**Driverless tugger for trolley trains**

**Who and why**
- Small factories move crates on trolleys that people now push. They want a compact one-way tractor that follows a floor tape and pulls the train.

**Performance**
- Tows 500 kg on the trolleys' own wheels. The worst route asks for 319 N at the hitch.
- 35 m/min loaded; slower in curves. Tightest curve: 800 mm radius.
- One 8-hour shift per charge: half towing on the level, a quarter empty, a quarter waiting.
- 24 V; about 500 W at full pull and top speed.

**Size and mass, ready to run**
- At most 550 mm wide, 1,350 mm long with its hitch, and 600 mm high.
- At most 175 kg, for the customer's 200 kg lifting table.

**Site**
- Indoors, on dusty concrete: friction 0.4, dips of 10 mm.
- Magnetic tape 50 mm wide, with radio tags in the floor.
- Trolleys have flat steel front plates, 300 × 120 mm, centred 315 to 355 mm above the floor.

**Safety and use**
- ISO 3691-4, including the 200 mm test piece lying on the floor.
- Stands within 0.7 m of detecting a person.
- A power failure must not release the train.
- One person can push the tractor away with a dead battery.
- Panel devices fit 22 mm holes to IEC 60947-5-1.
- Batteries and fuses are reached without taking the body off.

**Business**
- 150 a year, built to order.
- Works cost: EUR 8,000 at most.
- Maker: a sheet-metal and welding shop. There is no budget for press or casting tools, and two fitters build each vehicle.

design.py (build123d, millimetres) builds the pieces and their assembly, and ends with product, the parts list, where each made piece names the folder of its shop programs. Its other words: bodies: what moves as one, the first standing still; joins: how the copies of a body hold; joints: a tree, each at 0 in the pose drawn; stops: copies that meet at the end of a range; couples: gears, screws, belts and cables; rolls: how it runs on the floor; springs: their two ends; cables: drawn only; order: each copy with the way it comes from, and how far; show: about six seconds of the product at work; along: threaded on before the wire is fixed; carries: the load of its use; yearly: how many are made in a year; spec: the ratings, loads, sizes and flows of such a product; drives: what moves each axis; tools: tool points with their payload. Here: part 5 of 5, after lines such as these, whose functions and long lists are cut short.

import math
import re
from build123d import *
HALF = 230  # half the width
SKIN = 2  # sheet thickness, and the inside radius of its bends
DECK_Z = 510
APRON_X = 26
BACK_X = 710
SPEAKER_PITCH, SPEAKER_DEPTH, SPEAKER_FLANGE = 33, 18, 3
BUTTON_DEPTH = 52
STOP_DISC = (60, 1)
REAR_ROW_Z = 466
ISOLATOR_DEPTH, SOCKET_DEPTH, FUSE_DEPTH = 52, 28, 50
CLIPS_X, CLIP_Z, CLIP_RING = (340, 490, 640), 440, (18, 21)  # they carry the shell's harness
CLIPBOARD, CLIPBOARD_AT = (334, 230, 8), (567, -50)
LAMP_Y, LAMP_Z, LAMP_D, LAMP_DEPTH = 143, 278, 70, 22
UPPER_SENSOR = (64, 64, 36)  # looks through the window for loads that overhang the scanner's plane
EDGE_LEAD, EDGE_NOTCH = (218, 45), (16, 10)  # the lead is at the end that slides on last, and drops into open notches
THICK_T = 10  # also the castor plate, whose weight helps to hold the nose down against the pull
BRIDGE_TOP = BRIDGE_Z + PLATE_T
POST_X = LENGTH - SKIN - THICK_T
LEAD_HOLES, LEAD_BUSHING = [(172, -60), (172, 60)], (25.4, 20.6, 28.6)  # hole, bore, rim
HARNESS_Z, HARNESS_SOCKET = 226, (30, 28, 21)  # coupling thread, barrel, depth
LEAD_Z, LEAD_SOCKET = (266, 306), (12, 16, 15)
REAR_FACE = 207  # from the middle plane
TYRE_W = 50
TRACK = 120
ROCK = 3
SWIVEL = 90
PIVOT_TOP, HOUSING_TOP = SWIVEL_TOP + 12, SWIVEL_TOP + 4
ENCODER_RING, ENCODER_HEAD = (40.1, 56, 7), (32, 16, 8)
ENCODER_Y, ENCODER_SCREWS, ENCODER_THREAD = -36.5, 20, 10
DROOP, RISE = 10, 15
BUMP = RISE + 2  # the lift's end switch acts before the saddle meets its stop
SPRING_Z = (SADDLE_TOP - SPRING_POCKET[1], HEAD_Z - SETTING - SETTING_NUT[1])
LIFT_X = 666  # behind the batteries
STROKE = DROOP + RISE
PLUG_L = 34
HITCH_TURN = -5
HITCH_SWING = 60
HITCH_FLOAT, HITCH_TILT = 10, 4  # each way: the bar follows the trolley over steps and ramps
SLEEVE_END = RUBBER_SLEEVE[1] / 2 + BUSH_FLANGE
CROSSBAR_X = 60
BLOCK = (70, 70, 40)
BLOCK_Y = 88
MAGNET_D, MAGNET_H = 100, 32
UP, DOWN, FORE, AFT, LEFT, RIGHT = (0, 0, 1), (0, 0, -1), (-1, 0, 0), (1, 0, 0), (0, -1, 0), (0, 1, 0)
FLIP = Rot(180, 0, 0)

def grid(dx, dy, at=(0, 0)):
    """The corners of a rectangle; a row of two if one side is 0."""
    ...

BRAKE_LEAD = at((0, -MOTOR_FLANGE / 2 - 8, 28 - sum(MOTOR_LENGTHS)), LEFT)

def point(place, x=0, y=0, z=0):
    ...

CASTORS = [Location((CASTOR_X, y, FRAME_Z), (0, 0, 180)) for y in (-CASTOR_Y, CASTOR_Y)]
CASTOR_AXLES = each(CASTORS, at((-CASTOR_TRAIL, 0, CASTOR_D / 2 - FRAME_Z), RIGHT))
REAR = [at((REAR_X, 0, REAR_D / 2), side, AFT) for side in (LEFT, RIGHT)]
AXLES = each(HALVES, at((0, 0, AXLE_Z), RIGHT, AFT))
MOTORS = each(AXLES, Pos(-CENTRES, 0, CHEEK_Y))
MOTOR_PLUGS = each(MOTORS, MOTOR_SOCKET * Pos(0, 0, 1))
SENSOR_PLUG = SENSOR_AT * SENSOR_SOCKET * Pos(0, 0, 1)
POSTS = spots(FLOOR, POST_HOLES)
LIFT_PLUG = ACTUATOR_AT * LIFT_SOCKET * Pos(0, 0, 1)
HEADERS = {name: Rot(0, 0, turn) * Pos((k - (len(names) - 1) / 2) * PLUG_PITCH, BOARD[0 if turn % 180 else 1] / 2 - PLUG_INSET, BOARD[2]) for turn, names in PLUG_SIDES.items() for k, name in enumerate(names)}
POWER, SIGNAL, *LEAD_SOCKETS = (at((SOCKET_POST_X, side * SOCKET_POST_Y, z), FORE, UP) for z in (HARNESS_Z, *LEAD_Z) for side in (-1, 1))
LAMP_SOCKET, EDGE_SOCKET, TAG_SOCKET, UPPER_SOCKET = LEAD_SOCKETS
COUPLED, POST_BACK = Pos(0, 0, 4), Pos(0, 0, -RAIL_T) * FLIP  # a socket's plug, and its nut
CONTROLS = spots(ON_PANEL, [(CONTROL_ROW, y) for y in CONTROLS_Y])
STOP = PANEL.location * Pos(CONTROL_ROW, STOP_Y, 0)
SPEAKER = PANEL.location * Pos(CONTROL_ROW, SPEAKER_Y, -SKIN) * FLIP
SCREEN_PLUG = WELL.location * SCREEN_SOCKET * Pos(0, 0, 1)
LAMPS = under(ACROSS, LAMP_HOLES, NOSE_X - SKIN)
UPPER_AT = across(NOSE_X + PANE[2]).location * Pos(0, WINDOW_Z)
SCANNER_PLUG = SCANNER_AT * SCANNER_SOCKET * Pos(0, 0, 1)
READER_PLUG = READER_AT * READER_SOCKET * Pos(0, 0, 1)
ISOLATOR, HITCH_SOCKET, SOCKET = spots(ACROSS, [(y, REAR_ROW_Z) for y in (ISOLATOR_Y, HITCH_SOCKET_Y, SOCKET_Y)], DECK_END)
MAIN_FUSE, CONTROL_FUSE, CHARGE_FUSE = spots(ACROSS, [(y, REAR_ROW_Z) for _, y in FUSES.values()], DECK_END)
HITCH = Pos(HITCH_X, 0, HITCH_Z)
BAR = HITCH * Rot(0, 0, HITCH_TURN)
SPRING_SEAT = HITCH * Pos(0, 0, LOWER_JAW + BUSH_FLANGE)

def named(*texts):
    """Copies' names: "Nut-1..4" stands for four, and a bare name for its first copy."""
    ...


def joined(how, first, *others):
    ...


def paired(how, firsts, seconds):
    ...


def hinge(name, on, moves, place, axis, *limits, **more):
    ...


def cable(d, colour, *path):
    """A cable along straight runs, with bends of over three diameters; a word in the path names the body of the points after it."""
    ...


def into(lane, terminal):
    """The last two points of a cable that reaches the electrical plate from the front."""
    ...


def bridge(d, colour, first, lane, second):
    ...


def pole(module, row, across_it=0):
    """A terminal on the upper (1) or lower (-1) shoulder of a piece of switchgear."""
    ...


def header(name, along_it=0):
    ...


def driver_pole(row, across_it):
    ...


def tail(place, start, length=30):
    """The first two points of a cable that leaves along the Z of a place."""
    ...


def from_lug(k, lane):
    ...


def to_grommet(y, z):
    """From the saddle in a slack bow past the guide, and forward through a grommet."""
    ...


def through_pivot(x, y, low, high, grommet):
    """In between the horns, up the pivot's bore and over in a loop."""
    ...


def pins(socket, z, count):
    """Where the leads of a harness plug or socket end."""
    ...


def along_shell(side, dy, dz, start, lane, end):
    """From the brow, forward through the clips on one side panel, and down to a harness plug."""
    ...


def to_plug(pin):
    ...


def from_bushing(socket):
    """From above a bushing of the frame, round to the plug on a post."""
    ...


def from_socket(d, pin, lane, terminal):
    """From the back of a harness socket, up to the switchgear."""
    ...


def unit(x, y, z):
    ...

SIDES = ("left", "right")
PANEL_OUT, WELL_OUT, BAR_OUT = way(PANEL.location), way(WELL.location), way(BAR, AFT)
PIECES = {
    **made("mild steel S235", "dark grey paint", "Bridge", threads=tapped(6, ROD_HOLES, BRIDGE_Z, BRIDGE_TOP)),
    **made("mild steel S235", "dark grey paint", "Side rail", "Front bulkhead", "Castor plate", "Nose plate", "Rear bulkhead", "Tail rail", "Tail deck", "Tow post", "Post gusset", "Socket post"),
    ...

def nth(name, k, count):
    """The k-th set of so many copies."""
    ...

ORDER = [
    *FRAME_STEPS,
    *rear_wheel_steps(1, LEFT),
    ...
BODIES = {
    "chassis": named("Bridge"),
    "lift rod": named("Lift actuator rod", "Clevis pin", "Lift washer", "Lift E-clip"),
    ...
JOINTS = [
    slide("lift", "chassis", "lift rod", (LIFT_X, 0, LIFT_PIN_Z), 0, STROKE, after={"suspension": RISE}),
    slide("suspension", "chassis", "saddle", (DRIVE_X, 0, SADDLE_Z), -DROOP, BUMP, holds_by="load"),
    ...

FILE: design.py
for k, side in enumerate(SIDES, 1):
    BODIES |= {
        f"{side} drive wheel": named(
            *[f"{name}-{k}" for name in ("Drive shaft", "Shaft circlip", "Sprocket spacer", "Wheel key", "Wheel sprocket", "Wheel sprocket screw", "Drive hub", "Drive tyre")],
            nth("Wheel screw", k, 4), nth("Wheel bearing inner ring", k + 2, 2), f"Inner spacer-{k + 2}",
        ),
        f"{side} motor shaft": [f"{name}-{k}" for name in ("Gearmotor shaft", "Motor key", "Motor sprocket", "Motor sprocket screw")],
        f"{side} rear wheel": named(*[f"{name}-{k}" for name in ("Rear hub", "Rear tyre", "Outer spacer", "Bearing circlip", "Hub cap")], nth("Wheel bearing outer ring", k, 2), nth("Hub cap screw", k, 8)),
        f"{side} castor fork": [f"Castor fork-{k}"],
        f"{side} castor wheel": [f"Castor wheel-{k}"],
    }
    JOINTS += [
        hinge(f"{side} drive wheel", "carrier", f"{side} drive wheel", point(AXLES[k - 1], z=TRACK), LEFT),
        hinge(f"{side} motor", "carrier", f"{side} motor shaft", point(MOTORS[k - 1]), LEFT),
        hinge(f"{side} rear wheel", "chassis", f"{side} rear wheel", point(REAR[k - 1], z=REAR_FACE - TYRE_W / 2), LEFT),
        hinge(f"{side} castor swivel", "chassis", f"{side} castor fork", point(CASTORS[k - 1]), UP),
        hinge(f"{side} castor wheel", f"{side} castor fork", f"{side} castor wheel", point(CASTOR_AXLES[k - 1]), LEFT),
    ]

JOINS = [
    *joined("weld", "Bridge", "Side rail-1..2", "Front bulkhead", "Rear bulkhead"),
    *[j for k in (1, 2) for j in joined("weld", f"Side rail-{k}", "Front bulkhead", "Castor plate", "Nose plate", "Rear bulkhead")],
    *joined("weld", "Nose plate", "Castor plate"),
    *joined("weld", "Castor plate", "Socket post-1..2"),
    *joined("weld", "Rear bulkhead", "Tail rail-1..2", "Tail deck"),
    *joined("weld", "Tail deck", "Tail rail-1..2", "Post gusset-1..2"),
    *joined("weld", "Tow post", "Tail rail-1..2", "Tail deck", "Post gusset-1..2"),
    *joined("weld", "Top panel", "Front panel", "Back panel", "Hatch ledge", "Screen well"),
    *[j for k in (1, 2) for j in joined("weld", f"Side panel-{k}", "Top panel", "Front panel", "Chin panel", "Apron", "Back panel", f"{SIDES[k - 1].title()} fender")],
    *joined("weld", "Chin panel", "Front panel", "Apron"),
    *joined("weld", "Back panel", "Left fender", "Right fender"),
    *[j for k in (1, 2) for j in joined("weld", f"Carrier cheek-{k}", "Rocker lug-1..2", "Carrier end-1..2", f"Guard end-{k}")],
    *joined("weld", "Saddle", "Lift link-1..2", "Saddle upright"),
    *joined("weld", "Head plate", "Guide hanger"),
    *joined("weld", "Screen flap", "Flap grip"),
    *joined("weld", "Lift gantry", "Gantry rib", "Tapped rib"),
    *joined("weld", "Clevis plate", "Clevis jaw-1..2"),
    *joined("weld", "Crossbar", "Hitch tongue-1..2"),
    *paired("overmould", "Rear tyre-1..2", "Rear hub-1..2"),
    *paired("overmould", "Drive tyre-1..2", "Drive hub-1..2"),
    *[j for k in (1, 2) for j in joined("press", f"Rear hub-{k}", nth("Wheel bearing outer ring", k, 2))],
    *[j for k in (1, 2) for j in joined("press", f"Drive shaft-{k}", nth("Wheel bearing inner ring", k + 2, 2))],
    *joined("press", "Swivel pivot", "Swivel bearing inner ring-1..2", "Stop finger"),
    *paired("press", "Rocker lug-1..2", "Rocker bush-1..2"),
    *joined("press", "Rubber bush outer sleeve", "Hitch tongue-1..2"),
    *joined("press", "Rubber bush inner sleeve", "Hitch bush-1..2"),
    *joined("press", "Sensor hanger", "Sensor nut-1..2"),
    *joined("press", "Electrical plate", "Board standoff-1..5", "Driver standoff-1..4", "Rail nut-1..3"),
    *joined("press", "Top panel", "Speaker stud-1..4", "Deck nut-1..4"),
    *joined("press", "Front panel", "Lamp plate nut-1..4"),
    *joined("press", "Chin panel", "Bracket nut-1..2"),
    *joined("press", "Lamp plate", "Window stud-1..4"),
    *joined("press", "Apron", "Reader stud-1..2", "Bumper nut-1..4"),
    *[j for k in (1, 2) for j in joined("press", f"Side panel-{k}", nth("End plate nut", k, 2))],
    *joined("press", "Hatch", "Hatch nut-1..4"),
    *joined("glue", "Top panel", "Flap rest-1..2"),
    *[j for k in (1, 2) for j in joined("glue", f"Side panel-{k}", nth("Harness clip", k, len(CLIPS_X)))],
    *joined("snap", "Castor plate", "Frame bushing-1..2"),
    *joined("solder", "Control board", f"Board connector-1..{len(HEADERS)}"),
    *joined("snap", "DIN rail", "Rail end clamp-1..2", "Contactor-1..2", "Minus terminal block", "DC converter", "Safety relay", "Speed monitor"),
    *paired("snap", "Bearing circlip-1..2", "Rear hub-1..2"),
    *paired("snap", "Bearing circlip-3..4", "Axle housing-1..2"),
    *paired("snap", "Shaft circlip-1..2", "Drive shaft-1..2"),
    *joined("snap", "Rocker pin", "Rocker circlip-1..2"),
    *joined("snap", "Swivel pivot", "Pivot circlip"),
    *joined("snap", "Swivel housing", "Swivel circlip"),
    *joined("snap", "Isolator plate", "Isolator contacts"),
    *joined("clamp", "Hitch R-clip", "Drop pin"),
]

# Rails
#   24 V traction, 25 A (50 A for a second): two batteries in series -> 40 A fuse -> isolator -> power plug -> two contactors in series -> motor driver; 6 mm2.
#   24 V control, 5.6 A at most: isolator -> 10 A fuse -> power plug -> 10 A DC converter -> control board and safety relay. The board makes 5 V, 0.2 A, for its logic,
#     and has a self-resetting fuse for each of three branches: sensors and panel, hitch, and brakes with lift.
#   24 V brakes, 1 A, and 24 V lift, 2.1 A: a separately switched contact of the safety relay each -> control board's brake switch and H-bridge.
#   Charge, 20 A: socket -> 25 A fuse -> battery side of the isolator, and minus block; 6 mm2.
# Loads and inputs
#   Gearmotors (11 A each, 25 A peak) and their Hall sensors: the driver's two channels, by hybrid torsion cables that twist freely from plug to grommet.
#     The driver limits their joint pull to 427 N, 22 A together; the peak serves one wheel at a step, or turns the unit on the spot.
#   Brakes (0.45 A each), magnets' release coils (0.63 A each), lamps, speaker: switches on the control board. Lift (1.5 A): its H-bridge.
#   Driver, screen, tape sensor, tag reader, upper sensor, swivel encoder: the board's RS485 bus and 24 V.
#   Scanner's warning fields, buttons, selector, magnets' hold sensors, lift's wheels-down signal, safety relay's run signal: the board's inputs.
#   Stop button (2 NC), charge socket's pilot contact, safety edge, scanner's two safe outputs, further contacts of selector and white button,
#     and by way of the board the yellow button and its two lines that ask for a field: the safety relay's inputs. Both motors' Hall pulses: the speed monitor.
#   The safety relay's contacts: one for each contactor, one for the brakes, one for the lift. Its signal outputs: the scanner's two field pairs, and run, to driver and board.
# Stopping
#   Every stop first takes the run signal away. The driver then ramps down at 0.65 m/s2, which asks a friction of 0.32, so the tyres roll and go on steering.
#     Contactors and brakes drop at standstill, after 1.4 s at the latest, and at once if the speed monitor sees no ramp. From 0.785 m/s the full train stands in 0.6 m, delays included.
#   Scanner: nothing latches. Two seconds after its field is clear, the relay closes again, the speaker warns and the vehicle goes on.
#   Safety edge: latches until the yellow button is pressed. Neither it nor the scanner opens the lift's contact.
#   Stop button and charge pilot: open the lift's contact too. The yellow button resets them whatever edge and scanner report.
# Fields
#   The board asks for a field by speed, floor tag and swivel angle; the relay passes it on only while the wheels are slow enough for it, and without a request the long one holds.
#   Long: 0.9 m ahead of the bumper, up to 0.785 m/s, with warning fields from 3 m. Short, for stations: 0.3 m, up to 0.3 m/s. Left and right, for curves: 0.3 m ahead and to that side, up to 0.3 m/s.
#   The swivel's angle also keeps the unit off its stops, and lets it straighten after a lift.
# Freeing it
#   With the selector at manual, and only while the white button is held, the relay passes over edge and scanner and lets the vehicle back away at 0.1 m/s; the monitor trips on forward motion.
#   From the screen the magnets let go and the lift raises the wheels, with the edge still pressed; it then rolls by hand. The hand crank is only for a dead battery.
# Service
#   The shell lifts off once these are undone: behind the lamp plate, the power and signal plugs, the four M12 plugs above them and the scanner's; on the brow, the hitch's plug;
#     under the hatch, the battery's plus lug. The plugs of edge and reader drop through the frame's bushings.
#   The wheels' load is set on scales with the shell off, by a hook spanner on the setting nuts through the side rails' windows.
ISOLATOR_IN, CHARGE_IN, CONTROL_OUT, ISOLATOR_OUT = (point(ISOLATOR, y, z, -ISOLATOR_DEPTH) for y, z in grid(24, 24))
(MAIN_IN, MAIN_OUT), (CONTROL_IN, CONTROL_FUSED), (CHARGE_FUSED, CHARGE_OUT) = ([point(fuse, 0, z, -FUSE_DEPTH) for z in (-5, 5)] for fuse in (MAIN_FUSE, CONTROL_FUSE, CHARGE_FUSE))
CHARGE_PLUS, CHARGE_MINUS, PILOT = (point(SOCKET, y, z, -SOCKET_DEPTH) for y, z in ((-5, 0), (5, 0), (0, 6.5)))
PANEL_LEADS = ("selector", "white", "green", "yellow", "speaker", "screen", "magnets", "stop", "pilot")
POWER_PLUG, POWER_SOCKET = pins(POWER * COUPLED, PLUG_L, 3), pins(POWER, -HARNESS_SOCKET[2], 3)
SIGNAL_PLUG, SIGNAL_SOCKET = (dict(zip(PANEL_LEADS, pins(place, z, len(PANEL_LEADS)))) for place, z in ((SIGNAL * COUPLED, PLUG_L), (SIGNAL, -HARNESS_SOCKET[2])))
PLUG_LANE, LUG_LANE = 100, 202
MAGNET_X = CROSSBAR_X + THICK_T + BLOCK[2] + MAGNET_H / 2
MOUSE_CORD = [(566, -49), (495, -52), (425, -35), (406, 10), (415, 50), (470, 60), (525, 45), (535, -25), (510, -105), (455, -135), (410, -120)]
BROW_X = BACK_X + 14  # cables cross behind the batteries here
CABLES = [
    # Traction and charge
    cable(6, "red", *from_lug(3, -LUG_LANE), *into(BROW_X, MAIN_IN)),
    bridge(6, "red", MAIN_OUT, BROW_X, ISOLATOR_IN),
    cable(6, "red", *along_shell(-1, -3.5, 2, ISOLATOR_OUT, BROW_X - 8, POWER_PLUG[0])),
    cable(6, "red", *from_socket(6, POWER_SOCKET[0], 190, pole("contactor", 1, -10))),
    bridge(6, "red", pole("contactor", -1, -10), 214, pole("second contactor", -1, -10)),
    bridge(6, "red", pole("second contactor", 1, -10), 200, driver_pole(1, 30)),
    cable(6, "black", *from_lug(0, -LUG_LANE), (290, -LUG_LANE, 470), (200, -130, 465), *into(200, pole("minus", 1, -6))),
    bridge(6, "black", pole("minus", -1, -6), 206, driver_pole(1, 10)),
    cable(6, "red", *from_lug(1, LUG_LANE), *from_lug(2, LUG_LANE)[::-1]),
    bridge(6, "red", CHARGE_PLUS, BROW_X + 4, CHARGE_FUSED),
    bridge(6, "red", CHARGE_OUT, BROW_X, CHARGE_IN),
    cable(6, "black", *along_shell(-1, 3.5, 2, CHARGE_MINUS, BROW_X - 15, POWER_PLUG[1])),
    cable(6, "black", *from_socket(6, POWER_SOCKET[1], 180, pole("minus", 1, 6))),
    # Control supply and stop circuit
    bridge(3, "red", CONTROL_OUT, BROW_X + 10, CONTROL_IN),
    cable(3, "red", *along_shell(-1, 0, -4, CONTROL_FUSED, BROW_X - 2, POWER_PLUG[2])),
    cable(3, "red", *from_socket(3, POWER_SOCKET[2], 222, pole("converter", -1, -15))),
    bridge(3, "black", pole("minus", -1, 6), 218, pole("converter", -1, 3)),
    bridge(4, "grey", pole("converter", -1, 15), 214, header("supply")),
    bridge(3, "grey", pole("converter", 1, -10), 226, pole("relay", 1, -15)),
    bridge(3, "grey", pole("relay", 1, -8), 212, pole("contactor", 1, 14)),
    bridge(3, "grey", pole("relay", 1, -2), 208, pole("second contactor", 1, 14)),
    bridge(4, "grey", pole("relay", -1, 15), 220, header("relay")),
    bridge(4, "grey", pole("relay", -1, 8), 216, header("safety")),
    bridge(3, "yellow", pole("relay", 1, 20), 226, pole("monitor", 1, 7)),
    bridge(4, "yellow", pole("monitor", -1, 0), 196, driver_pole(1, -5)),
    bridge(3, "yellow", pole("relay", -1, -20), 224, driver_pole(1, -17)),
    *[cable(3, "yellow", *from_socket(3, SIGNAL_SOCKET[name], 209, pole("relay", row, place))) for name, row, place in (("selector", -1, -7), ("white", 1, 2.5))],
    cable(5, "yellow", *tail(STOP * FLIP, BUTTON_DEPTH - STOP_DISC[1], 40), *to_plug(SIGNAL_PLUG["stop"])),
    cable(3, "yellow", *along_shell(1, 0, -4, PILOT, BROW_X + 16, SIGNAL_PLUG["pilot"])),
    *[cable(d, "yellow", *from_socket(d, SIGNAL_SOCKET[name], 205, pole("relay", 1, place))) for d, name, place in ((5, "stop", 15), (3, "pilot", 7))],
    cable(4, "yellow", (APRON_X - SKIN, *EDGE_LEAD), (60, *EDGE_LEAD), (100, 190, 70), (145, 110, 70), (*LEAD_HOLES[1], 70), (*LEAD_HOLES[1], 200), *from_bushing(EDGE_SOCKET)),
    cable(4, "yellow", *tail(EDGE_SOCKET * FLIP, LEAD_SOCKET[2], 25), *into(212, pole("relay", -1, 0))),
    cable(5, "yellow", *tail(SCANNER_PLUG * Pos(0, 2.5, 0), PLUG_L, 22), (193, -2.5, 300), *into(200, pole("relay", -1, -15))),
    # Panel and front; the leads of lamps and upper sensor have slack to draw the lamp plate out
    *[cable(4, "grey", *tail(place * FLIP, BUTTON_DEPTH, 30), *to_plug(SIGNAL_PLUG[name])) for place, name in zip(CONTROLS, PANEL_LEADS)],
    cable(4, "grey", *tail(SPEAKER, SPEAKER_DEPTH, 40), *to_plug(SIGNAL_PLUG["speaker"])),
    cable(5, "grey", *tail(SCREEN_PLUG, PLUG_L, 45), *to_plug(SIGNAL_PLUG["screen"])),
    *[cable(4, "grey", *into(215, SIGNAL_SOCKET[name])[::-1], *into(245, header(name))) for name in PANEL_LEADS[:-2]],
    bridge(5, "grey", header("driver"), 228, driver_pole(1, -30)),
    cable(4, "grey", *tail(SCANNER_PLUG * Pos(0, -2.5, 0), PLUG_L, 30), *into(235, header("scanner"))),
    cable(5, "grey", *tail(READER_PLUG, PLUG_L, 40), (LEAD_HOLES[0][0], -115, 50), (*LEAD_HOLES[0], 50), (*LEAD_HOLES[0], 200), *from_bushing(TAG_SOCKET)),
    cable(4, "grey", *tail(UPPER_AT, UPPER_SENSOR[2], 60), (150, 20, 370), (PLUG_LANE + 10, 60, 375), *to_plug(point(UPPER_SOCKET * COUPLED, z=PLUG_L))[1:]),
    *[cable(4, "grey", *tail(socket * FLIP, LEAD_SOCKET[2], 22), *into(225, header("reader", place))) for socket, place in ((TAG_SOCKET, 3), (UPPER_SOCKET, -3))],
    *[cable(4, "grey", *tail(place * FLIP, LAMP_DEPTH, 20), (85, point(place)[1], 340), (165, point(place)[1], 340), (165, 20 * k - 80, 345), *to_plug(point(LAMP_SOCKET * COUPLED, 0, 4 * k - 2, PLUG_L))) for k, place in enumerate(LAMPS)],
    cable(4, "grey", *tail(LAMP_SOCKET * FLIP, LEAD_SOCKET[2], 15), *into(200, header("lamps"))),
    # Drive unit
    cable(8, "orange", "carrier", point(MOTOR_PLUGS[1], z=PLUG_L), unit(3, -68, 144), *through_pivot(3, -6.5, 144, 288, (-32, 265)), (225, -32, 265), *into(210, driver_pole(-1, 25))),
    cable(8, "orange", "carrier", point(MOTOR_PLUGS[0], z=PLUG_L), unit(3, 68, 144), *through_pivot(3, 6.5, 144, 288, (28, 266)), (215, 28, 266), *into(215, driver_pole(-1, -15))),
    cable(4, "black", "carrier", *tail(MOTORS[1] * BRAKE_LEAD, 0, 30), unit(-5, -78, 153), *through_pivot(-5, -7, 153, 280, (-27, 258)), (240, -27, 258), *into(240, header("brakes", -4))),
    cable(4, "black", "carrier", *tail(MOTORS[0] * BRAKE_LEAD, 0, 30), unit(-5, 78, 153), *through_pivot(-5, 7, 153, 280, (35, 260)), (240, 35, 260), *into(240, header("brakes", 4))),
    cable(5, "grey", "carrier", *tail(SENSOR_PLUG, PLUG_L, 42), unit(-130, 66, 147), unit(-10, 66, 147), *through_pivot(-9, 0, 147, 280, (28, 257)), (232, 28, 257), *into(232, header("tape"))),
    cable(4, "grey", "saddle", *[unit(-ENCODER_HEAD[0] / 2 - reach, ENCODER_Y, HOUSING_TOP + 4) for reach in (0, 25)], *to_grommet(-33.5, 256.5), (236, -33.5, 256.5), *into(236, header("swivel"))),
    cable(
        5, "black", *tail(LIFT_PLUG, PLUG_L, 20), (LIFT_X, -150, 458), (LIFT_X, -150, BRIDGE_TOP + 4), (LIFT_X, -210, BRIDGE_TOP + 4), (250, -210, BRIDGE_TOP + 4),
        (202, -150, 322), (202, 20, 322), *into(202, header("lift")),
    ),
    # Hitch; the lead's bow has slack for the full swing at the lowest setting
    cable(6, "black", *along_shell(1, 0, 2, point(HITCH_SOCKET, z=-LEAD_SOCKET[2]), BROW_X + 10, SIGNAL_PLUG["magnets"])),
    cable(
        6, "black", *tail(HITCH_SOCKET * COUPLED, PLUG_L, 32), (POST_X - 15, -10, REAR_ROW_Z - 20),
        "hitch bar", point(BAR, 10, -60, 130), point(BAR, MAGNET_X, -20, 60), point(BAR, MAGNET_X, 0.4 * MAGNET_D - BLOCK_Y, 0.3 * MAGNET_D),
    ),
    cable(4, "black", "hitch bar", point(BAR, MAGNET_X, MAGNET_D / 2 - BLOCK_Y, 0), point(BAR, MAGNET_X, BLOCK_Y - MAGNET_D / 2, 0)),
    cable(2.5, "#b8a890", "mouse", *[(x, y, DECK_Z + CLIPBOARD[2] + 1.5) for x, y in MOUSE_CORD]),
]

product = {
    "name": "Tape-guided tugger AGV",
    "yearly": 150,
    "pieces": PIECES,
    "bodies": BODIES,
    "joins": JOINS,
    "joints": JOINTS,
    "stops": [
        {"joint": "suspension", "at": -DROOP, "between": named("Saddle", "Droop washer")},
        {"joint": "suspension", "at": BUMP, "between": named("Saddle", "Spring post")},
        {"joint": "swivel", "at": -SWIVEL, "between": named("Stop finger", "Buffer sleeve-1")},
        {"joint": "swivel", "at": SWIVEL, "between": named("Stop finger", "Buffer sleeve-2")},
        {"joint": "rocker", "at": -ROCK, "between": named("Carrier cheek-1", "Rocker yoke")},
        {"joint": "rocker", "at": ROCK, "between": named("Carrier cheek-2", "Rocker yoke")},
        {"joint": "hitch.slide", "at": -HITCH_FLOAT, "between": named("Hitch bush-2", "Spring seat")},
        {"joint": "hitch.slide", "at": HITCH_FLOAT, "between": named("Hitch bush", "Clevis jaw")},
        *[{"joint": "hitch.turn", "at": side * HITCH_SWING - HITCH_TURN, "between": named("Hitch tongue", "Clevis plate")} for side in (-1, 1)],
        {"joint": "flap", "at": 0, "between": named("Screen flap", "Flap rest")},
        {"joint": "flap", "at": 180, "between": named("Screen flap", "Screen well")},
        {"joint": "hatch", "at": 0, "between": named("Hatch", "Hatch ledge")},
        {"joint": "hatch", "at": 180, "between": named("Hatch hinge moving leaf", "Hatch hinge fixed leaf")},
    ],
    "couples": [{"follows": f"{side} motor", "drive": f"{side} drive wheel", "between": [f"Motor sprocket-{k}", f"Wheel sprocket-{k}"], "belt": f"Chain-{k}"} for k, side in enumerate(SIDES, 1)],
    "springs": [
        *[{"copy": f"Suspension spring-{k}", "from": ["saddle", point(place, z=SPRING_Z[0])], "to": ["chassis", point(place, z=SPRING_Z[1])]} for k, place in enumerate(POSTS, 1)],
        {"copy": "Hitch spring-1", "from": ["chassis", point(SPRING_SEAT)], "to": ["hitch sleeve", point(HITCH, z=-SLEEVE_END)]},
    ],
    "rolls": {"along": FORE, "wheels": [[f"{side} {joint}", f"{piece}-{k}"] for k, side in enumerate(SIDES, 1) for joint, piece in (("drive wheel", "Drive tyre"), ("rear wheel", "Rear tyre"), ("castor wheel", "Castor wheel"))]},
    "drives": [
        *[{"joint": f"{side} drive wheel", "by": [f"Gearmotor case-{k}", f"Gearmotor shaft-{k}"], "rated": 16, "peak": 32, "speed": 600, "brake": True} for k, side in enumerate(SIDES, 1)],
        {"joint": "lift", "by": named("Lift actuator case", "Lift actuator rod"), "rated": 1500, "peak": 1500, "speed": 6, "brake": True},
    ],
    "tools": [{"on": "Crossbar-1", "at": point(BAR, CROSSBAR_X + THICK_T + BLOCK[2] + MAGNET_H), "payload_kg": 0}],
    "cables": CABLES,
    "order": ORDER,
    "show": [
        {"light": True, "seconds": 0.4},
        {"move": {"roll": 450, "hitch.turn": -HITCH_TURN}, "seconds": 1.4},
        {"move": {"swivel": 45, "left castor swivel": 77, "right castor swivel": 50, "hitch.turn": 45}, "seconds": 1},
        {"move": {"swivel": -45, "left castor swivel": -50, "right castor swivel": -77, "hitch.turn": -35}, "seconds": 1.2},
        {"move": {"swivel": 0, "left castor swivel": 0, "right castor swivel": 0, "hitch.turn": -HITCH_TURN}, "seconds": 0.8},
        {"move": {"roll": 675, "hitch.slide": 6}, "seconds": 0.6},
        {"move": {"roll": 900, "hitch.slide": 0}, "seconds": 0.6},
        {"move": {"lift": DROOP}, "seconds": 0.4},
        {"move": {"lift": STROKE, "suspension": RISE}, "seconds": 0.8},
        {"move": {"rocker": ROCK}, "seconds": 0.3},
    ],
    "carries": [{"on": named("Holding magnet-1..2"), "newtons": 319, "way": BAR_OUT}],  # 500 kg of trolleys
    "spec": {
        "size": [None, 2 * HALF, None],
        "grams": 156000,
        "volts": 24,
        "watts": 500,  # at the rated pull and top speed
        "run_hours": 8,  # 1250 Wh usable; a shift takes about 110 W: half of it towing on the level at 35 m/min (160 W), a quarter running empty (85 W), a quarter waiting (30 W)
        "loads": [{"joint": f"{side} drive wheel", "newton_metres": 32} for side in SIDES],
    },
}
